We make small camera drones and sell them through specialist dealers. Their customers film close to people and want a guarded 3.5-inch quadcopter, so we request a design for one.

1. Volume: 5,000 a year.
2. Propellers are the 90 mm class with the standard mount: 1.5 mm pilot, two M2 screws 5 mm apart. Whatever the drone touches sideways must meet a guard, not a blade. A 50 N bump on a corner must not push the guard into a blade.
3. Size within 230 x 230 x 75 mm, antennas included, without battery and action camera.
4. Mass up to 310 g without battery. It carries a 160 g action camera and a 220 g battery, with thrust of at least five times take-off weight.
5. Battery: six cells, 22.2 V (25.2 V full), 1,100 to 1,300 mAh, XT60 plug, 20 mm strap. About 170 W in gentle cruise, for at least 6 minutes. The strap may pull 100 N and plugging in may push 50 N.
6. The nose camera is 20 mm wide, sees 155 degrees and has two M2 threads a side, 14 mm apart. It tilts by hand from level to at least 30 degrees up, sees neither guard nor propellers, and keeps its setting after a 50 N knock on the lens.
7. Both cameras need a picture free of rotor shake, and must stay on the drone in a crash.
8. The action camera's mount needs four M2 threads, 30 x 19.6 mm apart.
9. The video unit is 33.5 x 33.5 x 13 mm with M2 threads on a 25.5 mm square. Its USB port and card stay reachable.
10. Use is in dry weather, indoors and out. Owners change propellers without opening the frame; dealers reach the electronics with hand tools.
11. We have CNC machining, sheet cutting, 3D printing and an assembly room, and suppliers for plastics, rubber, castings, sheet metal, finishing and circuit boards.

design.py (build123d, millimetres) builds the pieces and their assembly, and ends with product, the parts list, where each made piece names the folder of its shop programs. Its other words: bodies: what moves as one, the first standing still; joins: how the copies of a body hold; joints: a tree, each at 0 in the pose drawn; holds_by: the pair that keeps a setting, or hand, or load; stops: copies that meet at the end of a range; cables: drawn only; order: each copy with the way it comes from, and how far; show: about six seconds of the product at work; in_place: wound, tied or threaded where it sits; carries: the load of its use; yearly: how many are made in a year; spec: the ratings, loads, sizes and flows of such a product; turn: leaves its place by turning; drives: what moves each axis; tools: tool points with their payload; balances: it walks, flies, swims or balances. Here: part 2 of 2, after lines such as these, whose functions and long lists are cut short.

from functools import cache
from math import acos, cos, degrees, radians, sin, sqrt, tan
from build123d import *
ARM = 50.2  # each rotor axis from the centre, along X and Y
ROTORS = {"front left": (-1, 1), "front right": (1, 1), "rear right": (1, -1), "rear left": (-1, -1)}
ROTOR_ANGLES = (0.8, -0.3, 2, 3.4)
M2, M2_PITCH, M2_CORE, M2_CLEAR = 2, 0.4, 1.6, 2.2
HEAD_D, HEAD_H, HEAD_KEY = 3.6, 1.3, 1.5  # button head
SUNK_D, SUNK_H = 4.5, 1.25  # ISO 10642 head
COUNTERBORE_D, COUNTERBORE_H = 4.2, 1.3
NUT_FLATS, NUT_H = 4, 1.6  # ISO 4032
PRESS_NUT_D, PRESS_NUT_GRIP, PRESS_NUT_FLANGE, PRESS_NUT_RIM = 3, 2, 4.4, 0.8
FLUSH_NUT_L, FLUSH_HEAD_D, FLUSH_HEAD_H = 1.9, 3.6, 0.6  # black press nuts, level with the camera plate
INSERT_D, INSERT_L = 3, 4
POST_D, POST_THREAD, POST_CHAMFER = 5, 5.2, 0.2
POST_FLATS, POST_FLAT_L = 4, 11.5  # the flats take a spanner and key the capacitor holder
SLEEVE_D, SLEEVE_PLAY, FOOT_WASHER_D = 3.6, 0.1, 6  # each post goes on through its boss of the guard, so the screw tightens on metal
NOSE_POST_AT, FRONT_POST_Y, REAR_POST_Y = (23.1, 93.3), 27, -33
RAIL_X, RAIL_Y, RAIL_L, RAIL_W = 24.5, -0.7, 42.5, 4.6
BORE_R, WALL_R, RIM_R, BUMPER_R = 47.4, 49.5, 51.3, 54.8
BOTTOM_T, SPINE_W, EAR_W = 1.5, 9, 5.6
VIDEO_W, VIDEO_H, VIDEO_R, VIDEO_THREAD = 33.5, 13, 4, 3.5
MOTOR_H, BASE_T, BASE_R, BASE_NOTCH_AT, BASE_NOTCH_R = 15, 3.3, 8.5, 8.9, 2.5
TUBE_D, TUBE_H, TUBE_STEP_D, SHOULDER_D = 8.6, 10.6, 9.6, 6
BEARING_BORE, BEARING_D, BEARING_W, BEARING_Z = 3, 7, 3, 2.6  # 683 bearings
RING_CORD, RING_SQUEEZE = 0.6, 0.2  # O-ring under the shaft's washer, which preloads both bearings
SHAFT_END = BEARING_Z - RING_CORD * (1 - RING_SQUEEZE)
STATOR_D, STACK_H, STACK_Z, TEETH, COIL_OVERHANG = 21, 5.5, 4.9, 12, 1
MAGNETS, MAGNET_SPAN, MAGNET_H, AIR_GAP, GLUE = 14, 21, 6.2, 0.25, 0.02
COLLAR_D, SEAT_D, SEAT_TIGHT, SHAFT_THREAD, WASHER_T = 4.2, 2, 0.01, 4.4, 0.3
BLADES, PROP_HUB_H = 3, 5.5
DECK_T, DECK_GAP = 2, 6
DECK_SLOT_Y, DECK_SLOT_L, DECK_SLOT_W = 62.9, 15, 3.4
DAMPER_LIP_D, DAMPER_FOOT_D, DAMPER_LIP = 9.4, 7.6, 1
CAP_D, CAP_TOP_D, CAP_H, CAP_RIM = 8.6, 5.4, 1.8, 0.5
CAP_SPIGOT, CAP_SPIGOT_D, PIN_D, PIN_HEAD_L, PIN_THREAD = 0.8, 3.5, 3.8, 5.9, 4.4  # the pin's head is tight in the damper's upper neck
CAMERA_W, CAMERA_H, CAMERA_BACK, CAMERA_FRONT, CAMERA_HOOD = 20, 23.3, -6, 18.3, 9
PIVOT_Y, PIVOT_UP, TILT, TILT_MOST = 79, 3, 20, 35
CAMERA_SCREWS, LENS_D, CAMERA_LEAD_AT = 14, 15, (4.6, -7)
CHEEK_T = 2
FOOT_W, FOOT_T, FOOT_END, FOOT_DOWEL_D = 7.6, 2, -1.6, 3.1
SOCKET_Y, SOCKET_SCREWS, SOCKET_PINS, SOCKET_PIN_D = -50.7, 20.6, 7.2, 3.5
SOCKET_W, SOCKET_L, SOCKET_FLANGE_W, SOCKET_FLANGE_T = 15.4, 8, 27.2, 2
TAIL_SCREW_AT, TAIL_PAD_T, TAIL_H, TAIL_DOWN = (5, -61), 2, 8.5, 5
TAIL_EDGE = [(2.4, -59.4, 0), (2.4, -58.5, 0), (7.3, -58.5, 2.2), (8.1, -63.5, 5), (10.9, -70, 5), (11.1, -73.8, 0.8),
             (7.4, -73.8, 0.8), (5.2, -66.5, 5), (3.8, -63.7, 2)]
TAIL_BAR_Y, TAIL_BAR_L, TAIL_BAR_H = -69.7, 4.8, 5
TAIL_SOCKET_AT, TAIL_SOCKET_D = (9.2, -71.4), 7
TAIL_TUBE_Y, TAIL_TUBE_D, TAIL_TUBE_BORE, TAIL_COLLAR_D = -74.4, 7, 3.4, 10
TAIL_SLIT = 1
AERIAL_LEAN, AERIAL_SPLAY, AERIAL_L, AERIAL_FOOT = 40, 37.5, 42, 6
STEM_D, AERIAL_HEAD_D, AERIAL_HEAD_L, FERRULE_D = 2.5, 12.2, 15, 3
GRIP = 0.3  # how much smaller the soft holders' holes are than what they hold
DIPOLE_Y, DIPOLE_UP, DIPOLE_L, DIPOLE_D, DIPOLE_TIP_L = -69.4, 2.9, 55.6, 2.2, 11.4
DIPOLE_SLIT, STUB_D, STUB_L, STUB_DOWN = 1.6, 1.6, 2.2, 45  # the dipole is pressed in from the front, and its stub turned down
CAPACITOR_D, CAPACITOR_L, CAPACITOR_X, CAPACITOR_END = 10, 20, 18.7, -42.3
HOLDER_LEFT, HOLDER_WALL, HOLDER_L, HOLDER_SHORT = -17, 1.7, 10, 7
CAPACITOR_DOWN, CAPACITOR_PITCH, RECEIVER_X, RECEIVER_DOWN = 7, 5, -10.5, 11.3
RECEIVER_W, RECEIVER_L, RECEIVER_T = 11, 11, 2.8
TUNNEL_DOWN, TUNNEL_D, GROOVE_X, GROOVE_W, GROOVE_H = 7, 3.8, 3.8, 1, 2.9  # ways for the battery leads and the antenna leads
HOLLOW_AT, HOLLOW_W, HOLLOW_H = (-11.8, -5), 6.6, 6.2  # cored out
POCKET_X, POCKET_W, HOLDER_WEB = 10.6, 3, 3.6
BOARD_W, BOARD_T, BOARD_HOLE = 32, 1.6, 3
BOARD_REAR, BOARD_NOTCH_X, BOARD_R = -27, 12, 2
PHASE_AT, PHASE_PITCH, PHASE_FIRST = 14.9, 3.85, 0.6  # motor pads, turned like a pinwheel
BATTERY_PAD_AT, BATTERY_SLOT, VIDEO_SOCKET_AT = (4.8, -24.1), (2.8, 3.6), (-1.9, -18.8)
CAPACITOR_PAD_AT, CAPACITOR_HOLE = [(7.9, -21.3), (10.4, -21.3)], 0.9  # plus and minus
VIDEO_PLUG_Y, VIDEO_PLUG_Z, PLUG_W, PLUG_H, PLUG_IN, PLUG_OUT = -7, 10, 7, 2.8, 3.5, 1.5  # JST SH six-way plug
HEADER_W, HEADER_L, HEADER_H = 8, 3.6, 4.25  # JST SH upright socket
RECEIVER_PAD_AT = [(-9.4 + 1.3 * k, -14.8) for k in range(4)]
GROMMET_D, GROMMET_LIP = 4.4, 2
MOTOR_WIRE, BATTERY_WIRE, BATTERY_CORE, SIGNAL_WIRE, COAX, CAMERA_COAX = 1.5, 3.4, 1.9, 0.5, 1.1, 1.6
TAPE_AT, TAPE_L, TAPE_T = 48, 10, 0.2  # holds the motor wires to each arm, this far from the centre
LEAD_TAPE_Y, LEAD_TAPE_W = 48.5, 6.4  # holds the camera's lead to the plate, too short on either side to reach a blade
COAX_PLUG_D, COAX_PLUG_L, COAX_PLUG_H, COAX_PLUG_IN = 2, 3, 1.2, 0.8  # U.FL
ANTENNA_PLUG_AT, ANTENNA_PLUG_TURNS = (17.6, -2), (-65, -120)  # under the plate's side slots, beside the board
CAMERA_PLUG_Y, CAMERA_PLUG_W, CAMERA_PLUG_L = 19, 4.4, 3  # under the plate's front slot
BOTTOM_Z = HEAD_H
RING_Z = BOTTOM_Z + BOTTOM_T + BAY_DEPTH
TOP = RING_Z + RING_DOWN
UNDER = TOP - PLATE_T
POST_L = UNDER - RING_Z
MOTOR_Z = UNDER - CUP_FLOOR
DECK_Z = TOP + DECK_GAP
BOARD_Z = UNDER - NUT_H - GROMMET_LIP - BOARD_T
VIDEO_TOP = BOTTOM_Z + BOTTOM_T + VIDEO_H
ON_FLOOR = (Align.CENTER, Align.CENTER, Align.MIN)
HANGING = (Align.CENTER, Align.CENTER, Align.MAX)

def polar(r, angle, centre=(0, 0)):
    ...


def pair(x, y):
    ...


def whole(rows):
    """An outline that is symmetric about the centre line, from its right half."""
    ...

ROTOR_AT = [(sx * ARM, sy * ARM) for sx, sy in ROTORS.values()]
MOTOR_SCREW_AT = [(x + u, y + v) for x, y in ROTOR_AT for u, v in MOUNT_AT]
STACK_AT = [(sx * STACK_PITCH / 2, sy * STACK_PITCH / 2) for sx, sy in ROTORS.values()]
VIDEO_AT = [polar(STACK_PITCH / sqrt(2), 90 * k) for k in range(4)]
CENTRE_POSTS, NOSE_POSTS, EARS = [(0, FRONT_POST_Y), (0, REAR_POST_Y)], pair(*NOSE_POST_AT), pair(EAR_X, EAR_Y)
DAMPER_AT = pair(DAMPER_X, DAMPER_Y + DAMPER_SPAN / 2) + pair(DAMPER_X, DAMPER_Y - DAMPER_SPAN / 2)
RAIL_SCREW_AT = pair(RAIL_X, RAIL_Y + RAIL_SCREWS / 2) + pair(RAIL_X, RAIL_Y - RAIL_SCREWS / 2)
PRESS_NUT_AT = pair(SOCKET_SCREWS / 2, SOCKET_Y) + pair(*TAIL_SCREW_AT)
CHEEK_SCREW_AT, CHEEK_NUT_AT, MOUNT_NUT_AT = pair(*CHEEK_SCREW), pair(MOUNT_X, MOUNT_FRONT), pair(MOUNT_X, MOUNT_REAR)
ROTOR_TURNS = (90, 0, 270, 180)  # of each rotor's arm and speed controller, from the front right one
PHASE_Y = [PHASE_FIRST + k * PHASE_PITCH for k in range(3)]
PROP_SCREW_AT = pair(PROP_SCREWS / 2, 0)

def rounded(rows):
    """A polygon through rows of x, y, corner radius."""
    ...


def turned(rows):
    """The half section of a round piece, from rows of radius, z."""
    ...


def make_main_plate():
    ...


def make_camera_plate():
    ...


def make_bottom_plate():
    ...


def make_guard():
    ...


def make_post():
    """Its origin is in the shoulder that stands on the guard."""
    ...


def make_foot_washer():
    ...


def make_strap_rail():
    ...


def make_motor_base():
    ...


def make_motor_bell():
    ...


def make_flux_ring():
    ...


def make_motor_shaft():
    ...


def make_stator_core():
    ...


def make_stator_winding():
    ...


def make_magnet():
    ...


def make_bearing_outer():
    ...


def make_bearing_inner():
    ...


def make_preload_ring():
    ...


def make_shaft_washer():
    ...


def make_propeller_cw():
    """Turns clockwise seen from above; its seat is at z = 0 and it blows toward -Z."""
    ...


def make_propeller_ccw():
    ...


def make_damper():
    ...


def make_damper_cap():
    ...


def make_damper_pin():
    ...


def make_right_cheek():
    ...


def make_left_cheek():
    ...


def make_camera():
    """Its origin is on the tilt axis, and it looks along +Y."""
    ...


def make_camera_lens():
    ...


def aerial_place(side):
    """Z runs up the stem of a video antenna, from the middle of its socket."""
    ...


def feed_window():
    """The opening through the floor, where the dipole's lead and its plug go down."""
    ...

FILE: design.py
def dipole_seat():
    """The dipole's seat with its slit toward the nose, across the whole holder."""
    with BuildPart() as seat:
        with BuildSketch(Plane.YZ), Locations((DIPOLE_Y, DIPOLE_UP)):
            Circle(DIPOLE_D / 2)
            Rectangle(TAIL_SCREW_AT[1] - DIPOLE_Y - HEAD_D / 2, DIPOLE_SLIT, align=(Align.MIN, Align.CENTER))
        extrude(amount=ARM, both=True)
    return seat.part


@cache
def tail_body():
    """The holder without the holes that side cores form."""
    with BuildPart() as holder:
        extrude(rounded(whole(TAIL_EDGE)), TAIL_H + 1, taper=1)
        with BuildSketch(Plane.YZ):  # the arms sweep up from the foot
            add(rounded([(-58, 0, 0), (-58, TAIL_PAD_T, 0), (-63.9, TAIL_PAD_T, 1), (-68.5, TAIL_H, 4), (-74.2, TAIL_H, 2.5), (-74.2, 0, 0)]))
        extrude(amount=ARM, both=True, mode=Mode.INTERSECT)
        with BuildSketch(Plane.XZ.offset(-TAIL_BAR_Y)):  # cross bar
            add(rounded(whole([(0, TAIL_BAR_H + 1, 20), (8, TAIL_BAR_H - 0.5, 0), (8, 0, 0)])))
        extrude(amount=TAIL_BAR_L / 2, both=True)
        with BuildSketch() as below:
            with Locations((0, TAIL_BAR_Y)):
                Rectangle(2 * TAIL_SOCKET_AT[0], TAIL_BAR_L)
            with Locations(*pair(*TAIL_SOCKET_AT)):
                Circle(TAIL_SOCKET_D / 2)
            with Locations((0, TAIL_TUBE_Y + 1.8)):
                Circle(TAIL_COLLAR_D / 2)
            with Locations((0, TAIL_TUBE_Y)):
                Circle(TAIL_TUBE_D / 2)
        extrude(below.sketch, -TAIL_DOWN, taper=1)
        with Locations((0, TAIL_BAR_Y + TAIL_BAR_L / 2 + 1.4)):  # floor between the arms, up to the end of the plate
            Box(2 * TAIL_SCREW_AT[0] + 2, 3.8, TAIL_PAD_T, align=HANGING)
        with Locations((0, TAIL_TUBE_Y)):  # tube for a single analogue antenna; upright
            Cone(TAIL_TUBE_D / 2, TAIL_TUBE_D / 2 - 0.15, TAIL_H, align=ON_FLOOR)
            Cone(TAIL_TUBE_BORE / 2 - 0.1, TAIL_TUBE_BORE / 2 + 0.1, TAIL_H, align=ON_FLOOR, mode=Mode.SUBTRACT)
        with Locations((0, TAIL_TUBE_Y + TAIL_TUBE_D / 4, TAIL_BAR_H + 1.2)):
            Box(TAIL_SLIT, TAIL_TUBE_D / 2 + 1, TAIL_H, align=ON_FLOOR, mode=Mode.SUBTRACT)
        with Locations(*pair(*TAIL_SCREW_AT)):
            Hole(M2_CLEAR / 2)
        add(feed_window(), mode=Mode.SUBTRACT)
    return holder.part


def make_tail_holder():
    with BuildPart() as holder:
        add(tail_body())
        with Locations(aerial_place(-1), aerial_place(1)):
            Hole((STEM_D - GRIP) / 2, 2 * TAIL_DOWN)
        add(dipole_seat(), mode=Mode.SUBTRACT)
    return holder.part


def make_video_antenna():
    head, neck = AERIAL_HEAD_D / 2, AERIAL_L - AERIAL_HEAD_L
    with BuildPart() as antenna:
        ferrule = [(STEM_D / 2, -AERIAL_FOOT), (FERRULE_D / 2, 0.8 - AERIAL_FOOT), (FERRULE_D / 2, 1.4 - AERIAL_FOOT), (STEM_D / 2, 1.4 - AERIAL_FOOT)]  # catches under the holder
        revolve(turned([(0, -AERIAL_FOOT), *ferrule, (STEM_D / 2, neck - 2.4), (head - 1.4, neck - 1.2), (head, neck),
                        (head, AERIAL_L - 0.5), (head - 0.5, AERIAL_L), (0, AERIAL_L)]))
        revolve(turned([(head - 0.15, neck + 0.9), (head, neck + 0.9), (head, neck + 1.1), (head - 0.15, neck + 1.1)]), mode=Mode.SUBTRACT)  # seam of the cap
        for angle in (20, 110, 200, 290):  # flutes in the cap
            with BuildSketch(Plane.YZ.rotated((0, 0, angle)).offset(head - 0.25)), Locations((0, AERIAL_L - 3)):
                SlotOverall(14, 1.5, rotation=90)
            extrude(amount=1, mode=Mode.SUBTRACT)
    return antenna.part


def make_receiver_antenna():
    """A dipole along Z: a sleeve in the middle with the stub of its lead along Y, two wires and two tip sleeves."""
    r, end, wire = DIPOLE_D / 2, DIPOLE_L / 2, 0.45
    half = [(r + GRIP / 2, 9.5), (wire, 10.5), (wire, end - DIPOLE_TIP_L), (r - 0.1, end - DIPOLE_TIP_L + 0.5), (r - 0.1, end - 0.6), (wire, end), (0, end)]
    with BuildPart() as dipole:
        revolve(turned([(x, -z) for x, z in reversed(half)] + half))
        Cylinder(STUB_D / 2, STUB_L, rotation=(-90, 0, 0), align=ON_FLOOR)
    return dipole.part


def socket_outline(grow=0.0):
    """The D-shaped XT60 shroud; its round end is the minus pole."""
    x, y = SOCKET_W / 2 + grow, SOCKET_L / 2 + grow
    return rounded([(-x, -y, y - 0.6), (x, -y, 1 + grow), (x, y, 1 + grow), (-x, y, y - 0.6)])


SOCKET_UP, SOCKET_FLOOR, SOCKET_DOWN, SOCKET_CUP = 4.5, -3, -7, 4.5


def make_battery_socket():
    with BuildPart() as socket:
        extrude(rounded(whole([(8.2, 6, 0.5), (10.2, 4, 0.5), (SOCKET_FLANGE_W / 2, 4, 1), (SOCKET_FLANGE_W / 2, -4, 1), (10.2, -4, 0.5), (8.2, -6, 0.5)])), SOCKET_FLANGE_T)
        extrude(Pos(0, 0, SOCKET_DOWN) * socket_outline(), SOCKET_UP - SOCKET_DOWN)
        extrude(Pos(0, 0, SOCKET_FLOOR) * socket_outline(-0.6), SOCKET_UP - SOCKET_FLOOR, mode=Mode.SUBTRACT)
        with Locations((0, SOCKET_L / 2 - 1.4, SOCKET_FLOOR)):  # key
            Box(1.6, 2, SOCKET_UP - SOCKET_FLOOR, align=ON_FLOOR)
        with Locations(*pair(SOCKET_SCREWS / 2, 0)):
            Hole(M2_CLEAR / 2)
        with Locations(*pair(SOCKET_PINS / 2, 0)):
            Hole(SOCKET_PIN_D / 2)
    return socket.part


def make_socket_pin():
    r, tip, end = SOCKET_PIN_D / 2, SOCKET_UP - 1, SOCKET_DOWN - SOCKET_CUP
    with BuildPart() as pin:
        revolve(turned([(0, tip), (r - 0.5, tip), (r, tip - 0.6), (r, SOCKET_DOWN), (2.1, SOCKET_DOWN), (2.1, end), (1.5, end), (1.5, SOCKET_DOWN - 1), (0, SOCKET_DOWN - 1)]))
        with Locations((0, 0, tip)), PolarLocations(0, 2, angular_range=180):
            Box(4, 0.3, 9, mode=Mode.SUBTRACT)
        with Locations((0, 0, SOCKET_DOWN - 1)):  # the solder cup is open toward the nose
            Box(5, 3, SOCKET_CUP, align=(Align.CENTER, Align.MIN, Align.MAX), mode=Mode.SUBTRACT)
    return pin.part


# ---------------------------------------------------------------- electronics and their holders

@cache
def holder_body():
    """Its origin is on the rear post, at the plate's underside. It fills the room between plate and guard, so that it can't tip toward the blades."""
    box, left_end, middle = CAPACITOR_D + 2 * HOLDER_WALL, (Align.MIN, Align.CENTER), -POST_L / 2
    with BuildPart() as holder:
        with BuildSketch(Plane.XZ):
            with Locations((CAPACITOR_X, -CAPACITOR_DOWN)):
                RectangleRounded(box, box, 3)
            with Locations((BATTERY_PAD_AT[0] + TUNNEL_D / 2 + 0.8, -CAPACITOR_DOWN)):
                Rectangle(CAPACITOR_X - BATTERY_PAD_AT[0] - TUNNEL_D / 2 - 0.8, box, align=left_end)
        extrude(amount=HOLDER_L / 2, both=True)
        with BuildSketch(Plane.XZ), Locations((HOLDER_LEFT, middle)):
            RectangleRounded(CAPACITOR_X - box / 2 - HOLDER_LEFT, POST_L, 1, align=left_end)
        extrude(amount=HOLDER_SHORT / 2, both=True)
        with BuildSketch(Plane.XZ):
            with Locations((CAPACITOR_X, -CAPACITOR_DOWN)):
                Circle((CAPACITOR_D - GRIP) / 2)
            with Locations((RECEIVER_X, -RECEIVER_DOWN)):
                Rectangle(RECEIVER_W - GRIP, RECEIVER_T - GRIP)
            with Locations(*pair(BATTERY_PAD_AT[0], -TUNNEL_DOWN)):
                Circle(TUNNEL_D / 2)
            with Locations(*pair(GROOVE_X, -POST_L)):
                SlotOverall(2 * GROOVE_H, GROOVE_W, rotation=90)
            with Locations(HOLLOW_AT):
                RectangleRounded(HOLLOW_W, HOLLOW_H, 1)
        extrude(amount=HOLDER_L, both=True, mode=Mode.SUBTRACT)
        for side in (-1, 1):  # a pocket in each face leaves a web between the flanges
            with BuildSketch(Plane.XZ.offset(side * HOLDER_WEB / 2)), Locations((POCKET_X, -CAPACITOR_DOWN)):
                RectangleRounded(POCKET_W, CAPACITOR_D - 1, 1)
            extrude(amount=side * HOLDER_L, mode=Mode.SUBTRACT)
    return holder.part


def post_grip():
    """The hole that grips the rear post by its flats; it runs on past the holder at both ends."""
    with BuildPart() as hole:
        with Locations((0, 0, -POST_L / 2)):
            Cylinder((POST_D - GRIP) / 2, 3 * POST_L)
        with Locations(*[(x, y, -POST_FLAT_L) for x, y in pair(POST_FLATS - GRIP, 0)]):
            Box(POST_FLATS - GRIP, POST_D, 2 * POST_L, align=ON_FLOOR, mode=Mode.SUBTRACT)
    return hole.part


def make_capacitor_holder():
    with BuildPart() as holder:
        add(holder_body())
        add(post_grip(), mode=Mode.SUBTRACT)
    return holder.part


def make_capacitor():
    r = CAPACITOR_D / 2
    with BuildPart() as capacitor:
        revolve(turned([(0, 0), (r - 0.5, 0), (r, 0.5), (r, CAPACITOR_L - 3.2), (r - 0.5, CAPACITOR_L - 2.5), (r, CAPACITOR_L - 1.8),
                        (r, CAPACITOR_L - 0.5), (r - 0.5, CAPACITOR_L), (0, CAPACITOR_L)]))
    return capacitor.part


@cache
def make_antenna_plug(tight=0.04):
    """Its lead leaves along +X."""
    with BuildPart() as plug:
        with Locations((0, 0, -COAX_PLUG_IN)):
            Cylinder((COAX_PLUG_D + tight) / 2, COAX_PLUG_IN + COAX_PLUG_H, align=ON_FLOOR)
        Box(COAX_PLUG_L, COAX_PLUG_H, COAX_PLUG_H, align=(Align.MIN, Align.CENTER, Align.MIN))
    return plug.part


@cache
def make_camera_plug(tight=0.04):
    with BuildPart() as plug:
        with BuildSketch() as nose:
            Rectangle(CAMERA_PLUG_W - 1 + tight, CAMERA_PLUG_L - 1 + tight)
            chamfer(nose.vertices().sort_by_distance((CAMERA_PLUG_W, CAMERA_PLUG_L))[0], 0.6)  # keyed corner
        extrude(amount=-COAX_PLUG_IN)
        Box(CAMERA_PLUG_W, CAMERA_PLUG_L, CAMERA_COAX + 0.2, align=ON_FLOOR)
    return plug.part


RECEIVER_PLUG = Pos(2, COAX_PLUG_L - RECEIVER_L / 2, RECEIVER_T / 2 - COAX_PLUG_H - 0.2) * Rot(0, 0, -90)


def make_receiver():
    with BuildPart() as receiver:
        Box(RECEIVER_W, RECEIVER_L, RECEIVER_T)
        fillet(receiver.edges().filter_by(Axis.X), 0.8)
        with Locations(RECEIVER_PLUG):  # the sleeve is open over the antenna's socket
            Box(2 * COAX_PLUG_L, 2 * COAX_PLUG_D, RECEIVER_T, align=ON_FLOOR, mode=Mode.SUBTRACT)
        add(RECEIVER_PLUG * make_antenna_plug(0), mode=Mode.SUBTRACT)
    return receiver.part


VIDEO_PLACE = Pos(0, 0, BOTTOM_Z + BOTTOM_T) * Rot(0, 0, 45)
VIDEO_PLUG = Pos(VIDEO_W / 2, VIDEO_PLUG_Y, VIDEO_PLUG_Z)
HEADER_PLUG = Pos(0, 0, -HEADER_H) * Rot(0, 0, 90) * Rot(0, 90, 0)
CAMERA_PLUG = Pos(0, CAMERA_PLUG_Y, VIDEO_TOP)
ANTENNA_PLUGS = [Pos(side * ANTENNA_PLUG_AT[0], side * ANTENNA_PLUG_AT[1], VIDEO_TOP) * Rot(0, 0, turn) for side, turn in zip((-1, 1), ANTENNA_PLUG_TURNS)]


@cache
def make_video_plug(tight=0.04):
    with BuildPart() as plug:
        with BuildSketch(Plane.YZ.offset(-PLUG_IN)):
            Rectangle(PLUG_W + tight, PLUG_H + tight)
            with Locations(*pair(PLUG_W / 2, PLUG_H / 2)):  # keyed corners
                Rectangle(1, 1.6, mode=Mode.SUBTRACT)
        extrude(amount=PLUG_IN + PLUG_OUT)
    return plug.part


def make_video_socket():
    """It hangs under the controller."""
    with BuildPart() as socket:
        Box(HEADER_W, HEADER_L, HEADER_H, align=HANGING)
        add(HEADER_PLUG * make_video_plug(0), mode=Mode.SUBTRACT)
    return socket.part


def make_video_unit():
    sockets = [VIDEO_PLUG * make_video_plug(0), VIDEO_PLACE.inverse() * CAMERA_PLUG * make_camera_plug(0),
               *[VIDEO_PLACE.inverse() * place * make_antenna_plug(0) for place in ANTENNA_PLUGS]]
    with BuildPart() as unit:
        with BuildSketch():
            RectangleRounded(VIDEO_W, VIDEO_W, VIDEO_R)
        extrude(amount=VIDEO_H)
        chamfer(unit.edges().group_by(Axis.Z)[-1], 0.6)
        with Locations((0, 0, VIDEO_H), (0, 0, 0)), GridLocations(2.6, 1, 7, 1):  # cooling ribs
            Box(1.3, 20, 1.6, mode=Mode.SUBTRACT)
        with BuildSketch(Plane.YZ.offset(-VIDEO_W / 2)), Locations((0, 4.3)):  # USB-C
            SlotOverall(8.6, 2.8)
        extrude(amount=6.5, mode=Mode.SUBTRACT)
        with Locations((0, VIDEO_W / 2, 4.3)):  # microSD slot
            Box(11.4, 6, 1.2, mode=Mode.SUBTRACT)
        add(sockets, mode=Mode.SUBTRACT)
        with Locations(*STACK_AT):
            Cylinder(M2 / 2, VIDEO_THREAD, align=ON_FLOOR, mode=Mode.SUBTRACT)
    return unit.part


def board_outline():
    w = BOARD_W / 2
    return rounded([(-w, w, BOARD_R), (w, w, BOARD_R), (w, -w, BOARD_R), (BOARD_NOTCH_X, -w, 1), (BOARD_NOTCH_X, BOARD_REAR, BOARD_R), (-w, BOARD_REAR, 1)])


def make_controller_board():
    with BuildPart() as board:
        extrude(board_outline(), BOARD_T)
        with Locations(*STACK_AT):
            Hole(BOARD_HOLE / 2)
        with BuildSketch(), Locations(*pair(*BATTERY_PAD_AT)):  # plated slots, in which the battery leads are soldered
            SlotOverall(*BATTERY_SLOT[::-1], rotation=90)
        extrude(amount=BOARD_T, mode=Mode.SUBTRACT)
    return board.part


def make_wire_tape():
    """A turn of tape round three wires that run along X; its top is stuck to the arm."""
    with BuildPart() as tape:
        with BuildSketch(Plane.YZ), Locations((0, -TAPE_T - MOTOR_WIRE / 2)):
            SlotOverall(3 * MOTOR_WIRE + 2 * TAPE_T, MOTOR_WIRE + 2 * TAPE_T)
            SlotOverall(3 * MOTOR_WIRE, MOTOR_WIRE, mode=Mode.SUBTRACT)
        extrude(amount=TAPE_L / 2, both=True)
    return tape.part


def make_lead_tape():
    """A strip of tape over the camera's lead, which runs along Y; both its wings are stuck to the plate."""
    with BuildPart() as tape:
        with BuildSketch(Plane.XZ):
            Rectangle(LEAD_TAPE_W, TAPE_T, align=(Align.CENTER, Align.MAX))
            for width, mode in ((CAMERA_COAX + 2 * TAPE_T, Mode.ADD), (CAMERA_COAX, Mode.SUBTRACT)):
                SlotOverall(width + CAMERA_COAX, width, rotation=90, mode=mode)
            split(bisect_by=Plane.XZ, keep=Keep.TOP)
        extrude(amount=TAPE_L / 2, both=True)
    return tape.part


def make_board_grommet():
    r, neck, tall = GROMMET_D / 2, BOARD_HOLE / 2, BOARD_T + GROMMET_LIP
    with BuildPart() as grommet:
        revolve(turned([(M2 / 2, -GROMMET_LIP), (r - 0.4, -GROMMET_LIP), (r, -GROMMET_LIP + 0.8), (r, 0), (neck, 0), (neck, BOARD_T), (r, BOARD_T),
                        (r, tall - 0.8), (r - 0.4, tall), (M2 / 2, tall)]))
    return grommet.part


# ---------------------------------------------------------------- fasteners

@cache
def make_button_screw(length):
    with BuildPart() as screw:
        with BuildSketch(Plane.XZ):
            with BuildLine():
                Polyline((1.05, HEAD_H), (0, HEAD_H), (0, -length), (M2_CORE / 2, -length), (M2 / 2, 0.2 - length), (M2 / 2, 0), (HEAD_D / 2, 0), (HEAD_D / 2, 0.3))
                RadiusArc((1.05, HEAD_H), (HEAD_D / 2, 0.3), 1.8)
            make_face()
        revolve()
        with BuildSketch(Plane.XY.offset(HEAD_H)):
            RegularPolygon(HEAD_KEY / 2, 6, major_radius=False)
        extrude(amount=-0.9, mode=Mode.SUBTRACT)
    return screw.part


def make_cap_screw(length):
    with BuildPart() as screw:
        revolve(turned([(0, 0), (SUNK_D / 2, 0), (M2 / 2, -SUNK_H), (M2 / 2, 0.2 - length), (M2_CORE / 2, -length), (0, -length)]))
        with BuildSketch():
            RegularPolygon(HEAD_KEY / 2, 6, major_radius=False)
        extrude(amount=-0.8, mode=Mode.SUBTRACT)
    return screw.part


def make_nut():
    with BuildPart() as nut:
        with BuildSketch():
            RegularPolygon(NUT_FLATS / 2, 6, major_radius=False)
        extrude(amount=NUT_H)
        Hole(M2 / 2)
    return nut.part


def make_press_nut(grip=PRESS_NUT_GRIP):
    with BuildPart() as nut:
        Cylinder(PRESS_NUT_D / 2, grip, align=ON_FLOOR)
        Cylinder(PRESS_NUT_FLANGE / 2, PRESS_NUT_RIM, align=HANGING)
        Hole(M2 / 2)
    return nut.part


def make_flush_nut():
    with BuildPart() as nut:
        Cylinder(PRESS_NUT_D / 2, FLUSH_NUT_L, align=HANGING)
        Cylinder(FLUSH_HEAD_D / 2, FLUSH_HEAD_H, align=HANGING)
        Hole(M2 / 2)
    return nut.part


def make_insert():
    with BuildPart() as insert:
        Cylinder(INSERT_D / 2, INSERT_L, align=HANGING)
        Hole(M2 / 2)
    return insert.part


# ---------------------------------------------------------------- assembly

UPSIDE_DOWN = Rot(180, 0, 0)
MOTORS = [Pos(x, y, MOTOR_Z) * UPSIDE_DOWN for x, y in ROTOR_AT]
SPINNERS = [Pos(x, y, MOTOR_Z) * Rot(0, 0, angle) * UPSIDE_DOWN for (x, y), angle in zip(ROTOR_AT, ROTOR_ANGLES)]
CAMERA_PLACE = Pos(0, PIVOT_Y, TOP + PIVOT_UP) * Rot(TILT, 0, 0)
HEADER_PLACE = Pos(*VIDEO_SOCKET_AT, BOARD_Z)
RECEIVER_PLACE = Pos(RECEIVER_X, REAR_POST_Y - HOLDER_SHORT / 2 + RECEIVER_L / 2, UNDER - RECEIVER_DOWN)
DIPOLE_PLACE = Pos(0, DIPOLE_Y, TOP + DIPOLE_UP) * Rot(-STUB_DOWN, 0, 0) * Rot(0, 90, 0)
PROP_Z = MOTOR_Z - MOTOR_H
CAP_Z = DECK_Z + DECK_T + DAMPER_LIP
BEARING_PLACES = [motor * Pos(0, 0, z) for motor in MOTORS for z in (BEARING_Z, TUBE_H - BEARING_W)]


def from_above(places, z):
    return [Pos(x, y, z) for x, y in places]


def from_below(places, z):
    return [Pos(x, y, z) * UPSIDE_DOWN for x, y in places]


if __name__ == "__main__":
    screw = make_button_screw
    post, rail, base, bell, flux_ring, shaft = make_post(), make_strap_rail(), make_motor_base(), make_motor_bell(), make_flux_ring(), make_motor_shaft()
    core, winding, magnet, outer, inner = make_stator_core(), make_stator_winding(), make_magnet(), make_bearing_outer(), make_bearing_inner()
    shaft_washer, cw, ccw, damper, cap, pin = make_shaft_washer(), make_propeller_cw(), make_propeller_ccw(), make_damper(), make_damper_cap(), make_damper_pin()
    antenna, socket_pin, grommet, nut, press_nut, insert, cap_screw = (make_video_antenna(), make_socket_pin(), make_board_grommet(), make_nut(),
                                                                       make_press_nut(), make_insert(), make_cap_screw(6))
    preload_ring, flush_nut, cheek_nut, tape, foot_washer = make_preload_ring(), make_flush_nut(), make_press_nut(FOOT_T + DECK_T), make_wire_tape(), make_foot_washer()
    camera_screws = [CAMERA_PLACE * Pos(side * (CAMERA_W / 2 + CHEEK_T), 0, 0) * Rot(0, side * 90, 0) for side in (-1, 1)]
    lock_screws = [CAMERA_PLACE * Pos(side * (CAMERA_W / 2 + CHEEK_T), 0, -CAMERA_SCREWS) * Rot(0, side * 90, 0) for side in (-1, 1)]
    assembly = Compound(children=[
        Pos(0, 0, TOP) * make_main_plate(),  # Main plate-1
        Pos(0, 0, RING_Z) * make_guard(),  # Guard-1
        Pos(0, 0, BOTTOM_Z + BOTTOM_T) * make_bottom_plate(),  # Bottom plate-1
        Pos(0, 0, DECK_Z + DECK_T) * make_camera_plate(),  # Camera plate-1
        *[place * post for place in from_above(CENTRE_POSTS + NOSE_POSTS, RING_Z)],  # Post
        *[place * rail for place in from_above(pair(RAIL_X, RAIL_Y), TOP)],  # Strap rail
        *[motor * base for motor in MOTORS],  # Motor base
        *[motor * core for motor in MOTORS],  # Stator core
        *[motor * winding for motor in MOTORS],  # Stator winding
        *[place * outer for place in BEARING_PLACES],  # Bearing outer ring
        *[place * inner for place in BEARING_PLACES],  # Bearing inner ring
        *[motor * shaft for motor in MOTORS],  # Motor shaft
        *[rotor * bell for rotor in SPINNERS],  # Motor bell
        *[motor * flux_ring for motor in MOTORS],  # Flux ring
        *[rotor * Rot(0, 0, k * 360 / MAGNETS) * magnet for rotor in SPINNERS for k in range(MAGNETS)],  # Magnet
        *[motor * Pos(0, 0, (SHAFT_END + BEARING_Z) / 2) * preload_ring for motor in MOTORS],  # Preload ring
        *[motor * Pos(0, 0, SHAFT_END - WASHER_T) * shaft_washer for motor in MOTORS],  # Shaft washer
        *[motor * Pos(0, 0, SHAFT_END - WASHER_T) * UPSIDE_DOWN * screw(4) for motor in MOTORS],  # Shaft screw
        *[rotor * Pos(0, 0, MOTOR_H) * UPSIDE_DOWN * ccw for rotor in SPINNERS[0::2]],  # Propeller CCW
        *[rotor * Pos(0, 0, MOTOR_H) * UPSIDE_DOWN * cw for rotor in SPINNERS[1::2]],  # Propeller CW
        *[rotor * Pos(x, y, MOTOR_H + PROP_HUB_H) * screw(8) for rotor in SPINNERS for x, y in PROP_SCREW_AT],  # Propeller screw
        *[place * screw(7) for place in from_above(MOTOR_SCREW_AT, TOP - COUNTERBORE_H)],  # Motor screw
        *[Rot(0, 0, turn + 45) * Pos(TAPE_AT, 0, UNDER) * tape for turn in ROTOR_TURNS],  # Wire tape
        *[place * damper for place in from_above(DAMPER_AT, TOP)],  # Damper
        *[place * cap for place in from_above(DAMPER_AT, CAP_Z)],  # Damper cap
        *[place * pin for place in from_below(DAMPER_AT, CAP_Z - CAP_SPIGOT)],  # Damper pin
        *[place * cap_screw for place in from_above(DAMPER_AT, CAP_Z + CAP_H)],  # Cap screw
        Pos(-CAMERA_W / 2, PIVOT_Y, TOP + PIVOT_UP) * make_left_cheek(),  # Left cheek-1
        Pos(CAMERA_W / 2, PIVOT_Y, TOP + PIVOT_UP) * make_right_cheek(),  # Right cheek-1
        *[place * flush_nut for place in from_above(CHEEK_SCREW_AT, DECK_Z + DECK_T)],  # Flush nut
        *[place * cheek_nut for place in from_above(CHEEK_NUT_AT, DECK_Z - FOOT_T)],  # Cheek nut
        *[place * press_nut for place in from_above(MOUNT_NUT_AT, DECK_Z)],  # Mount nut
        *[place * screw(4) for place in from_below(CHEEK_SCREW_AT, DECK_Z - FOOT_T)],  # Cheek screw
        CAMERA_PLACE * make_camera(),  # Camera-1
        CAMERA_PLACE * Pos(0, 0, -CAMERA_SCREWS / 2) * make_camera_lens(),  # Camera lens-1
        *[place * screw(4) for place in camera_screws],  # Pivot screw
        *[place * screw(4) for place in lock_screws],  # Tilt screw
        Pos(0, 0, BOARD_Z) * make_controller_board(),  # Controller board-1
        *[place * grommet for place in from_above(STACK_AT, BOARD_Z)],  # Board grommet
        *[place * screw(12) for place in from_above(STACK_AT, TOP - COUNTERBORE_H)],  # Board screw
        *[place * nut for place in from_below(STACK_AT, UNDER) + from_below(STACK_AT, BOARD_Z - GROMMET_LIP)],  # Nut
        VIDEO_PLACE * make_video_unit(),  # Video unit-1
        HEADER_PLACE * make_video_socket(),  # Video socket-1
        *[place * make_video_plug() for place in (VIDEO_PLACE * VIDEO_PLUG, HEADER_PLACE * HEADER_PLUG)],  # Video plug
        *[place * make_antenna_plug() for place in (*ANTENNA_PLUGS, RECEIVER_PLACE * RECEIVER_PLUG)],  # Antenna plug
        CAMERA_PLUG * make_camera_plug(),  # Camera plug-1
        Pos(CAMERA_LEAD_AT[0], LEAD_TAPE_Y, UNDER) * make_lead_tape(),  # Lead tape-1
        *[place * screw(4) for place in from_below(VIDEO_AT, BOTTOM_Z)],  # Video screw
        Pos(0, SOCKET_Y, TOP) * make_battery_socket(),  # Battery socket-1

        *[place * socket_pin for place in from_above(pair(SOCKET_PINS / 2, SOCKET_Y), TOP)],  # Socket pin
        *[place * press_nut for place in from_above(PRESS_NUT_AT, UNDER)],  # Press nut
        *[place * screw(6) for place in from_above(pair(SOCKET_SCREWS / 2, SOCKET_Y), TOP + SOCKET_FLANGE_T)],  # Socket screw
        Pos(0, 0, TOP) * make_tail_holder(),  # Tail holder-1
        *[place * screw(6) for place in from_above(pair(*TAIL_SCREW_AT), TOP + TAIL_PAD_T)],  # Tail screw
        *[Pos(0, 0, TOP) * aerial_place(side) * antenna for side in (-1, 1)],  # Video antenna
        DIPOLE_PLACE * make_receiver_antenna(),  # Receiver antenna-1
        Pos(0, REAR_POST_Y, UNDER) * make_capacitor_holder(),  # Capacitor holder-1
        Pos(CAPACITOR_X, CAPACITOR_END, UNDER - CAPACITOR_DOWN) * Rot(-90, 0, 0) * make_capacitor(),  # Capacitor-1
        RECEIVER_PLACE * make_receiver(),  # Receiver-1
        *[place * screw(6) for place in from_below(RAIL_SCREW_AT, UNDER)],  # Rail screw
        Pos(0, FRONT_POST_Y, TOP - COUNTERBORE_H) * screw(6),  # Front post screw-1
        *[place * screw(6) for place in from_above(CENTRE_POSTS[1:], TOP - COUNTERBORE_H) + from_above(NOSE_POSTS, TOP)],  # Post screw
        *[place * foot_washer for place in from_above(NOSE_POSTS, BOTTOM_Z)],  # Foot washer
        *[place * screw(6) for place in from_below(CENTRE_POSTS + NOSE_POSTS, BOTTOM_Z)],  # Guard screw
        *[place * insert for place in from_below(EARS, BOTTOM_Z + BOTTOM_T)],  # Insert
        *[place * screw(5) for place in from_below(EARS, BOTTOM_Z)],  # Bottom screw
    ])


# ---------------------------------------------------------------- product

def names(piece, *numbers):
    return [f"{piece}-{n}" for n in numbers]


def thread(start, end, male=False):
    return {"male": male, "d": M2, "pitch": M2_PITCH, "from": list(start), "to": list(end)}


def made(folder, material, finish, **more):
    return {"folder": folder, "material": material, "finish": finish, **more}


def button_screw(length, finish="nickel", patch="thread lock"):
    return {"bought": f"button head socket screw M2x{length} with {patch} patch", "material": "steel", "finish": finish, "threads": [thread((0, 0, 0), (0, 0, -length), True)]}


def press_in_nut(grip, material, finish):
    return {"bought": f"knurled {material} press nut M2, {grip} mm shank", "material": material, "finish": finish, "threads": [thread((0, 0, -PRESS_NUT_RIM), (0, 0, grip))]}


def motor_parts(n):
    """The copies of rotor n that turn."""
    return (names("Motor shaft", n) + names("Motor bell", n) + names("Flux ring", n) + names("Preload ring", n) + names("Shaft washer", n) + names("Shaft screw", n)
            + names("Bearing inner ring", 2 * n - 1, 2 * n) + magnets(n) + [propeller(n)] + names("Propeller screw", 2 * n - 1, 2 * n))


def magnets(n):
    return names("Magnet", *range((n - 1) * MAGNETS + 1, n * MAGNETS + 1))


def propeller(n):
    return f"Propeller {'CCW' if n % 2 else 'CW'}-{(n + 1) // 2}"


def put(copies, way=(0, 0, 1), travel=30):
    return {"put": copies, "from": list(way), "travel": travel}


UP, DOWN, AHEAD = (0, 0, 1), (0, 0, -1), (0, 1, 0)
FOUR = (1, 2, 3, 4)


def motor_steps(n):
    bearing = lambda k: names("Bearing outer ring", k) + names("Bearing inner ring", k)
    return [{"group": f"rotor {n}", "steps": [{"put": names("Motor bell", n)}, put(names("Motor shaft", n), UP, 20), put(names("Flux ring", n), UP, 20),
                                              put(magnets(n), UP, 12)]},  # then spun and balanced with a dab of epoxy inside the bell
            {"group": f"motor {n}", "steps": [{"put": names("Motor base", n)}, put(bearing(2 * n - 1), UP, 10), put(bearing(2 * n), DOWN, 10),
                                              put(names("Stator core", n) + names("Stator winding", n), DOWN, 12), put([f"@rotor {n}"], DOWN, 15),
                                              put(names("Preload ring", n), UP, 8), put(names("Shaft washer", n), UP, 8), put(names("Shaft screw", n), UP, 10)]}]


def cable(d, colour, *stations):
    return {"d": d, "finish": f"{colour} rubber", "through": list(stations)}


def station(at, way, place=Pos(), body="frame"):
    """A point of a cable with its heading, both given in the frame of place."""
    spot = place * Location(Plane(at, z_dir=way))
    return [body, list(spot.position), list(spot.z_axis.direction)]


def motor_wire(turn, k):
    """From a pad under the controller, up past its edge and along the underside of the arm to the winding."""
    board, arm, lane = Rot(0, 0, turn), Rot(0, 0, turn + 45), (k - 1) * MOTOR_WIRE
    low, under = BOARD_Z - MOTOR_WIRE / 2, UNDER - TAPE_T - MOTOR_WIRE / 2
    if turn == ROTOR_TURNS[2]:  # these first pass under the board's tab
        start, rise = 56, [station((18.4 - 1.1 * lane, 12.6, low), (*polar(1, 74), 0.1), board), station((31.5, lane + 0.4, under), (1, 0.15, 0.08), arm)]
    else:
        start, rise = 44 - 8 * k, [station((20.1 - 1.1 * lane, 12.2 + 0.4 * lane, low + 1.6), (*polar(1, 74), 0.75), board), station((30.5, 1.1 * lane - 1, under), (1, 0.15, 0), arm)]
    return cable(MOTOR_WIRE, "black", station((PHASE_AT, PHASE_Y[k], low), (*polar(1, start), 0), board), *rise,
                 *[station((TAPE_AT + end * TAPE_L / 2, lane, under), (1, 0, 0), arm) for end in (-1, 1)],
                 station((ARM * sqrt(2) - BASE_NOTCH_AT, lane, MOTOR_Z - STACK_Z + COIL_OVERHANG + 0.6), (1, 0, -0.8), arm))


def battery_lead(side, colour):
    """The tinned strands, from the back of a solder cup up into a slot of the controller, and their insulation, which passes through the holder."""
    x, z, pin_x = side * BATTERY_PAD_AT[0], UNDER - TUNNEL_DOWN, side * SOCKET_PINS / 2
    covered = [station((pin_x, SOCKET_Y + 3, z + 0.8), AHEAD), station((x, REAR_POST_Y - HOLDER_SHORT / 2, z), AHEAD), station((x, BOARD_REAR - 1.6, z), AHEAD)]
    strands = cable(BATTERY_CORE, colour, station((pin_x, SOCKET_Y - 1.1, z + 0.8), AHEAD), *covered, station((x, BATTERY_PAD_AT[1] + 0.5, BOARD_Z + 0.6), (0, *polar(1, 50))))
    return [{**strands, "finish": "tin"}, cable(BATTERY_WIRE, colour, *covered)]


def capacitor_lead(k, colour, *bends):
    """Round under the motor wires, and up into a plated hole."""
    x, z = polar(CAPACITOR_PITCH / 2, 225 + 180 * k, (CAPACITOR_X, UNDER - CAPACITOR_DOWN))
    return cable(0.6, colour, station((x, CAPACITOR_END + CAPACITOR_L, z), AHEAD), *[station(*bend) for bend in bends], station((*CAPACITOR_PAD_AT[k], BOARD_Z), UP))


def video_wire(k, colour):
    """Down from the controller's plug, over the video unit and round its edge; the slack lets it be plugged in below the open bay."""
    lane, loop, level = k - 2.5, 2.4, VIDEO_TOP + 0.6
    board, plug = HEADER_PLACE * HEADER_PLUG, VIDEO_PLACE * VIDEO_PLUG
    slack = [station((*polar(lane, heading + 90, at), level), (*polar(1, heading), 0)) for at, heading in (((VIDEO_SOCKET_AT[0], VIDEO_SOCKET_AT[1] + 2), 90), ((-3, -5), 80), ((4, 0.5), 5))]
    return cable(SIGNAL_WIRE, colour, station((PLUG_OUT, lane, 0), (1, 0, 0), board), *slack,
                 station((-3, lane, 2 * loop), (1, 0, 0), plug), station((PLUG_OUT, lane, 2 * loop), (1, 0, 0), plug),
                 station((PLUG_OUT + loop, lane, loop), DOWN, plug), station((PLUG_OUT, lane, 0), (-1, 0, 0), plug))


def receiver_wire(pad, colour):
    return cable(SIGNAL_WIRE, colour, station((pad[0] + 7.5, RECEIVER_L / 2, 0), AHEAD, RECEIVER_PLACE), station((pad[0] - 1.5, pad[1] - 2.8, BOARD_Z - 5), (0.4, 1, 0.9)),
                 station((*pad, BOARD_Z), UP))


def plug_end(place):
    return station((COAX_PLUG_L, 0, COAX_PLUG_H / 2), (-1, 0, 0), place)


def aerial_coax(side, plug):
    """From the foot of a stem, under the battery socket and through the holder's groove to its plug on the video unit."""
    groove = [station((side * GROOVE_X, REAR_POST_Y + end * HOLDER_SHORT / 2, RING_Z + GROOVE_H - COAX / 2), AHEAD) for end in (-1, 1)]
    return cable(COAX, "black", station((0, 0, -AERIAL_FOOT), DOWN, Pos(0, 0, TOP) * aerial_place(side)), station((side * 3.4, -62, 21.5), (-side * 0.1, 1, -0.3)), *groove,
                 station((side * 4.9, -24, VIDEO_TOP + 1.1), (side * 0.45, 1, -0.05)), plug_end(plug))


def dipole_coax():
    """From the stub, down through the tail holder and past the battery socket to its plug on the receiver."""
    return cable(COAX, "black", station((0, STUB_L, 0), AHEAD, DIPOLE_PLACE), station((0, -66.7, TOP - 1.5), DOWN), station((-1.6, -62.5, 26), (-0.45, 1, -0.35)),
                 station((-8.3, -47, 21), (-0.1, 1, -0.3)), plug_end(RECEIVER_PLACE * RECEIVER_PLUG))


def camera_coax():
    """From the back of the camera, with slack for its tilt, under the tape and round the front post to its plug."""
    x, z = CAMERA_LEAD_AT
    taped = [station((x, LEAD_TAPE_Y + end * TAPE_L / 2, UNDER - CAMERA_COAX / 2), (0, -1, 0)) for end in (1, -1)]
    return cable(CAMERA_COAX, "black", station((x, CAMERA_BACK, z), (0, -1, 0), CAMERA_PLACE, "camera"), station((x + 3, 66, 22.6), (0, -1, 0)), *taped,
                 station((7.6, 26, 19.8), (0, -1, -0.55)), station((CAMERA_PLUG_W / 2, 0, CAMERA_COAX / 2 + 0.1), (-1, -0.2, 0), CAMERA_PLUG))


CARBON = "phenolic laminate"
ALLOY, BLACK = "aluminium 7075-T6", "black anodised"
STATOR = "wound motor stator 2105.5, 12 teeth, 2650 KV, 25 V 25 A"
CAMERA = "4K digital FPV camera, 20 mm wide, 155 degrees"
SOCKET = "flanged XT60 battery plug, male, 60 A"
TORQUE_PER_AMP, RATED_AMPS, PEAK_AMPS, LOADED_RPM, FULL_VOLTS = 0.0036, 14, 25, 40000, 25.2
FULL_THRUST, FULL_CLIMB = 9.3, 6  # newtons of one rotor; times its weight that a load pulls with at full throttle
SPIN = {name: sx * -sy for name, (sx, sy) in ROTORS.items()}  # 1 is anticlockwise seen from above

product = {
    "name": "Guarded 3.5-inch cinewhoop FPV quadcopter",
    "yearly": 5000,
    "pieces": {
        "Main plate": made("main_plate", CARBON, "#2b2b2e plastic"),
        "Camera plate": made("camera_plate", CARBON, "#2b2b2e plastic"),
        "Bottom plate": made("bottom_plate", CARBON, "#2b2b2e plastic"),
        "Guard": made("guard", "PA6-GF30", "#161618 plastic"),
        "Post": made("post", ALLOY, BLACK),
        "Strap rail": made("strap_rail", ALLOY, BLACK),
        "Motor base": made("motor_base", ALLOY, BLACK),
        "Motor bell": made("motor_bell", ALLOY, "grey anodised"),
        "Flux ring": made("flux_ring", "free-cutting steel 11SMnPb30", "nickel"),
        "Motor shaft": made("motor_shaft", "stainless steel 420", "stainless steel"),
        "Propeller CW": made("propeller_cw", "PC", "#48484b plastic"),
        "Propeller CCW": made("propeller_ccw", "PC", "#48484b plastic"),
        "Damper": made("damper", "silicone", "black rubber"),
        "Damper cap": made("damper_cap", ALLOY, BLACK),
        "Damper pin": made("damper_pin", ALLOY, BLACK),
        "Left cheek": made("left_cheek", ALLOY, BLACK),
        "Right cheek": made("right_cheek", ALLOY, BLACK),
        "Tail holder": made("tail_holder", "TPU", "#232325 plastic"),
        "Capacitor holder": made("capacitor_holder", "TPU", "#161618 plastic"),
        "Controller board": made("controller_board", "FR4", "black"),
        "Board grommet": made("board_grommet", "silicone", "black rubber"),
        "Stator core": {"bought": STATOR, "material": "silicon steel", "finish": "#5d8a70 paint", "grams": 6.3},
        "Stator winding": {"bought": STATOR, "material": "copper", "finish": "copper", "grams": 3.4},
        "Magnet": {"bought": "neodymium arc magnet N52H, 4 x 6.2 x 0.8", "material": "neodymium", "finish": "nickel", "grams": 0.16},
        "Bearing outer ring": {"bought": "BEARING 683"},
        "Bearing inner ring": {"bought": "BEARING 683"},
        "Preload ring": {"bought": f"ORING {BEARING_BORE}x{RING_CORD}"},
        "Shaft washer": {"bought": "brass shim washer 2.1 x 4.2 x 0.3", "material": "brass", "finish": "brass"},
        "Camera": {"bought": CAMERA, "material": "magnesium and plastic", "finish": "#2e2e30 plastic", "grams": 13,
                   "threads": [thread((s * CAMERA_W / 2, 0, z), (s * (CAMERA_W / 2 - 2.5), 0, z)) for s in (-1, 1) for z in (0, -CAMERA_SCREWS)]},
        "Camera lens": {"bought": CAMERA, "material": "glass", "finish": "#10141c plastic", "grams": 1},
        "Video unit": {"bought": "digital video transmitter and recorder, 7.4 to 26.4 V 10 W, USB-C, microSD", "material": "aluminium", "finish": "dark grey paint",
                       "grams": 17, "threads": [thread((x, y, 0), (x, y, VIDEO_THREAD)) for x, y in STACK_AT]},
        "Video plug": {"bought": "JST SH six-way plug on its lead", "material": "nylon", "finish": "white plastic", "grams": 0.1},
        "Video socket": {"bought": "JST SH six-way upright socket BM06B-SRSS-TB", "material": "nylon", "finish": "white plastic", "grams": 0.15},
        "Antenna plug": {"bought": "U.FL coaxial plug on its lead", "material": "brass", "finish": "gold", "grams": 0.03},
        "Camera plug": {"bought": "micro-coaxial camera plug on its lead", "material": "brass", "finish": "nickel", "grams": 0.1},
        "Video antenna": {"bought": "5.8 GHz video antenna with coaxial stem", "material": "plastic", "finish": "#262628 plastic", "grams": 2},
        "Receiver": {"bought": "2.4 GHz radio receiver in a sleeve, 5 V 0.1 A", "material": "FR4", "finish": "black plastic", "grams": 1},
        "Receiver antenna": {"bought": "2.4 GHz T dipole antenna", "material": "plastic", "finish": "#39393b plastic", "grams": 0.6},
        "Capacitor": {"bought": "electrolytic capacitor 470 uF 35 V, 10 x 20", "material": "aluminium", "finish": "black plastic", "grams": 2.5},
        "Battery socket": {"bought": SOCKET, "material": "nylon", "finish": "#333335 plastic", "grams": 1.4},
        "Socket pin": {"bought": SOCKET, "material": "brass", "finish": "gold", "grams": 1},
        "Wire tape": {"bought": "double-sided acetate cloth tape, 10 mm wide", "material": "fabric", "finish": "black fabric", "grams": 0.03},
        "Lead tape": {"bought": "acetate cloth tape, 10 mm wide", "material": "fabric", "finish": "black fabric", "grams": 0.02},
        "Foot washer": {"bought": f"aluminium spacer washer {M2_CLEAR} x {FOOT_WASHER_D} x {BOTTOM_T}", "material": "aluminium", "finish": BLACK},
        "Nut": {"bought": "ISO4032 M2"},
        "Insert": {"bought": "INSERT M2x4"},
        "Press nut": press_in_nut(PRESS_NUT_GRIP, "brass", "brass"),
        "Mount nut": press_in_nut(PRESS_NUT_GRIP, "steel", "blackened steel"),
        "Cheek nut": press_in_nut(FOOT_T + DECK_T, "steel", "blackened steel"),  # pins the cheek's foot to the plate as well
        "Flush nut": {"bought": "knurled flush-head press nut M2", "material": "steel", "finish": "blackened steel", "threads": [thread((0, 0, 0), (0, 0, -FLUSH_NUT_L))]},
        "Cap screw": {"bought": "ISO10642 M2x6", "finish": "blackened steel"},  # set with liquid thread lock
        "Front post screw": button_screw(6, "blackened steel"),
        **{name: button_screw(4, "blackened steel") for name in ("Tilt screw", "Cheek screw")},
        **{name: button_screw(4) for name in ("Shaft screw", "Pivot screw", "Video screw")},
        "Bottom screw": button_screw(5),
        **{name: button_screw(6) for name in ("Rail screw", "Post screw", "Guard screw", "Socket screw", "Tail screw")},
        "Motor screw": button_screw(7),
        "Propeller screw": button_screw(8, patch="nylon"),  # no adhesive, which would craze the polycarbonate
        "Board screw": button_screw(12),
    },
    "bodies": {"frame": ["Main plate-1"],
               **{f"{name} rotor": motor_parts(n) for n, name in enumerate(ROTORS, 1)},
               "camera": ["Camera-1", "Camera lens-1"] + names("Pivot screw", 1, 2) + names("Tilt screw", 1, 2)},
    "joints": [*[{"name": f"{name} rotor", "type": "hinge", "on": "frame", "moves": f"{name} rotor", "at": [x, y, PROP_Z], "axis": [0, 0, 1]}
                 for name, (x, y) in zip(ROTORS, ROTOR_AT)],
               {"name": "camera tilt", "type": "hinge", "on": "frame", "moves": "camera", "at": [0, PIVOT_Y, TOP + PIVOT_UP], "axis": [1, 0, 0],
                "range": [-TILT, TILT_MOST - TILT], "holds_by": ["Tilt screw-2", "Right cheek-1"]}],  # all four camera screws clamp
    "stops": [{"joint": "camera tilt", "at": at, "between": ["Tilt screw-2", "Right cheek-1"]} for at in (-TILT, TILT_MOST - TILT)],
    # Direct drives: the peak torque turns a propeller at the stated speed, where it gives about 9 N; hovering takes about 15,000 rpm.
    "drives": [{"joint": f"{name} rotor", "by": [f"Stator core-{n}", f"Flux ring-{n}"], "rated": round(TORQUE_PER_AMP * RATED_AMPS, 3),
                "peak": round(TORQUE_PER_AMP * PEAK_AMPS, 3), "speed": LOADED_RPM * 6, "brake": False} for n, name in enumerate(ROTORS, 1)],
    "tools": [{"on": "Camera plate-1", "at": [0, DECK_SLOT_Y, DECK_Z + DECK_T], "payload_kg": 0.16}],
    "balances": True,  # it flies
    "joins": [*[[f"Stator core-{n}", f"Motor base-{n}", "glue"] for n in FOUR],
              *[[f"Bearing outer ring-{k}", f"Motor base-{n}", "press"] for n in FOUR for k in (2 * n - 1, 2 * n)],  # with retaining compound
              *[[f"Motor shaft-{n}", f"Motor bell-{n}", "press"] for n in FOUR],  # with retaining compound
              *[[f"Flux ring-{n}", f"Motor bell-{n}", "glue"] for n in FOUR],
              *[[magnet_copy, f"Flux ring-{n}", "glue"] for n in FOUR for magnet_copy in magnets(n)],
              *[[copy, "Main plate-1", "press"] for copy in names("Press nut", *FOUR)],
              *[[copy, "Camera plate-1", "press"] for piece in ("Flush nut", "Cheek nut", "Mount nut") for copy in names(piece, 1, 2)],
              *[[f"Damper pin-{n}", f"Damper-{n}", "press"] for n in FOUR],
              *[[copy, "Main plate-1", "glue"] for copy in names("Wire tape", *FOUR) + ["Lead tape-1"]],
              ["Video socket-1", "Controller board-1", "solder"],
              *[[copy, "Video unit-1", "press"] for copy in ("Video plug-1", "Camera plug-1", *names("Antenna plug", 1, 2))],  # friction plugs that a hand pulls out
              ["Video plug-2", "Video socket-1", "press"], ["Antenna plug-3", "Receiver-1", "press"],
              *[[copy, "Guard-1", "press"] for copy in names("Insert", 1, 2)],  # knurled and set hot
              *[[copy, "Tail holder-1", "press"] for copy in names("Video antenna", 1, 2) + ["Receiver antenna-1"]],
              *[[copy, "Capacitor holder-1", "press"] for copy in ("Capacitor-1", "Receiver-1", "Post-2")]],
    # Rails: battery 22.2 V (25.2 V full), 56 A lasting and 100 A for a few seconds, from the XT60 socket by two 14 AWG leads to the controller, with
    #   the capacitor and a surge diode across it; 12 V 1 A for the video unit and the gate drivers, and 5 V 0.4 A for the receiver, from two 36 V
    #   step-down converters; diodes keep that 5 V and the USB port's apart; 3.3 V 0.25 A from 5 V for processors, gyro and log.
    #   There is no fuse, as in all such aircraft: the shunts let the controller limit the current.
    # Motors: each on its own three-phase bridge by three 22 AWG wires, 14 A rated and 25 A peak; the bridge brakes it and senses its back-EMF.
    # Video unit: 12 V 0.85 A, serial data and the control link by the six-way lead; camera and both antennas are plugged on its lid by coaxial cables.
    # Receiver: 5 V 0.1 A and serial data by four wires; its dipole by a coaxial cable. Gyro, shunts and voltage divider are on the controller.
    # Stop: the radio's arming switch or a lost link turns all bridges off; the battery plug cuts everything.
    "cables": [*[motor_wire(turn, k) for turn in ROTOR_TURNS for k in range(3)],
               *battery_lead(1, "red"), *battery_lead(-1, "black"),
               capacitor_lead(0, "red", ((14.5, -19.9, 20.5), (-1, 0, 0)), ((10.6, -20.9, 20.7), (-1, -0.15, 0.15))),
               capacitor_lead(1, "black", ((18.3, -19.7, 22.6), (-1, 0, -0.5)), ((12.8, -21.1, 21.7), (-1, -0.15, 0))),
               *[video_wire(k, colour) for k, colour in enumerate(("yellow", "brown", "grey", "white", "black", "red"))],
               *[receiver_wire(pad, colour) for pad, colour in zip(RECEIVER_PAD_AT, ("red", "black", "white", "yellow"))],
               *[aerial_coax(side, plug) for side, plug in zip((-1, 1), ANTENNA_PLUGS)], dipole_coax(), camera_coax()],
    "order": [*[step for n in FOUR for step in motor_steps(n)],
              {"group": "controller", "steps": [{"put": ["Controller board-1"]}, put(["Video socket-1"], DOWN, 8), put(names("Board grommet", *FOUR), UP, 8)]},
              {"group": "holder", "steps": [{"put": ["Capacitor holder-1"]}, put(["Post-2"], DOWN), put(["Capacitor-1"], AHEAD)]},  # with the battery leads in its tunnels
              {"group": "receiver", "steps": [{"put": ["Receiver-1"]}, put(["Antenna plug-3"], UP, 5)]},
              {"group": "guard", "steps": [{"put": ["Guard-1"]}, put(names("Insert", 1, 2), DOWN, 8)]},
              {"group": "gimbal", "steps": [{"put": ["Camera plate-1"]}, put(names("Flush nut", 1, 2), UP, 6), put(names("Mount nut", 1, 2), DOWN, 6),
                                            put(["Left cheek-1", "Right cheek-1"], DOWN), put(names("Cheek nut", 1, 2), DOWN, 8), put(names("Cheek screw", 1, 2), DOWN),
                                            put(names("Damper", *FOUR), DOWN, 16), put(["Camera-1", "Camera lens-1"], AHEAD),
                                            put(["Pivot screw-1", "Tilt screw-1"], (-1, 0, 0), 6), put(["Pivot screw-2", "Tilt screw-2"], (1, 0, 0), 6)]},
              {"group": "video", "steps": [{"put": ["Bottom plate-1"]}, put(["Video unit-1"]), put(names("Video screw", *FOUR), DOWN, 8),
                                           put(["Video plug-1"], VIDEO_PLACE.x_axis.direction, 5)]},
              {"group": "tail", "steps": [{"put": ["Tail holder-1"]},
                                          {**put(["Receiver antenna-1"], AHEAD, 15), "turn": {"at": list(DIPOLE_PLACE.position), "axis": [1, 0, 0], "angle": STUB_DOWN}},
                                          *[put([f"Video antenna-{n}"], aerial_place(side).z_axis.direction, 15) for n, side in ((1, -1), (2, 1))]]},
              {"put": ["Main plate-1"]},
              put(names("Board screw", *FOUR)), put(names("Nut", *FOUR), DOWN),
              put(names("Press nut", *FOUR), DOWN, 6),
              put(names("Strap rail", 1, 2)), put(names("Rail screw", *FOUR), DOWN, 10),
              put(["Battery socket-1"] + names("Socket pin", 1, 2)), put(names("Socket screw", 1, 2)),
              put(["@controller"], DOWN), put(names("Nut", 5, 6, 7, 8), DOWN),
              put(names("Post", 1, 3, 4) + ["@holder"], DOWN), put(["Front post screw-1"] + names("Post screw", 1, 2, 3)),
              put(["@tail"]), put(names("Tail screw", 1, 2)), put(["@receiver"], (0, -1, 0), 12),
              # Battery, capacitor and receiver leads are soldered on the board's open underside, and the antenna leads laid in the holder's grooves.
              put(["@gimbal"]),  # the dampers' lips are pulled through the plate with a thread
              put(names("Damper pin", *FOUR), DOWN, 16), put(names("Damper cap", *FOUR)), put(names("Cap screw", *FOUR)), put(["Lead tape-1"], DOWN, 8),
              put(["@guard"], DOWN, 40),
              *[step for n in FOUR for step in (put([f"@motor {n}"], DOWN), put(names("Motor screw", *range(4 * n - 3, 4 * n + 1))))],
              # The motor wires are soldered on the board's underside too, through the guard's open bay.
              {"put": names("Wire tape", *FOUR), "in_place": "wound"}, put(["Video plug-2"], DOWN, 8),
              put(["@video"], DOWN), put(names("Foot washer", 1, 2), DOWN, 8), put(names("Guard screw", *FOUR) + names("Bottom screw", 1, 2), DOWN),
              # The coaxial plugs come in from the side, between guard and plate, and are pressed home through the plate's slots.
              *[{"put": [copy], "path": [[0, 0, 2], [*way, 0]]} for copy, way in (("Antenna plug-1", (-15, 8)), ("Antenna plug-2", (15, -8)), ("Camera plug-1", (30, 10)))],
              put([propeller(n) for n in FOUR], DOWN), put(names("Propeller screw", *range(1, 9)), DOWN)],
    "show": [{"move": {"camera tilt": -TILT}, "seconds": 0.7}, {"move": {"camera tilt": TILT_MOST - TILT}, "seconds": 1}, {"move": {"camera tilt": 0}, "seconds": 0.5},
             {"move": {f"{name} rotor": 360 * way for name, way in SPIN.items()}, "seconds": 1.3},
             {"move": {f"{name} rotor": 2520 * way for name, way in SPIN.items()}, "seconds": 3, "steady": True}],
    "carries": [{"on": ["Main plate-1"], "newtons": 2.2 * FULL_CLIMB}, {"on": ["Camera plate-1"], "newtons": 1.6 * FULL_CLIMB}],  # battery and action camera
    "spec": {"grams": 280, "size": [203, 204, None], "volts": 22.2, "watts": 170,
             "loads": [*[{"on": f"Motor base-{n}", "newtons": FULL_THRUST, "way": list(UP)} for n in FOUR],
                       {"on": "Strap rail-1", "newtons": 100, "way": list(UP)},  # a strap drawn tight
                       {"on": "Battery socket-1", "newtons": 50, "way": list(DOWN)},  # plugging in
                       {"on": "Left cheek-1", "newtons": 25, "way": [0, -1, 0]},  # half of a knock on the lens
                       {"on": "Guard-1", "newtons": 50, "way": [-1, -1, 0], "at": [*polar(BUMPER_R, 45, (ARM, ARM)), RING_Z]}]},  # a bump into a wall
}
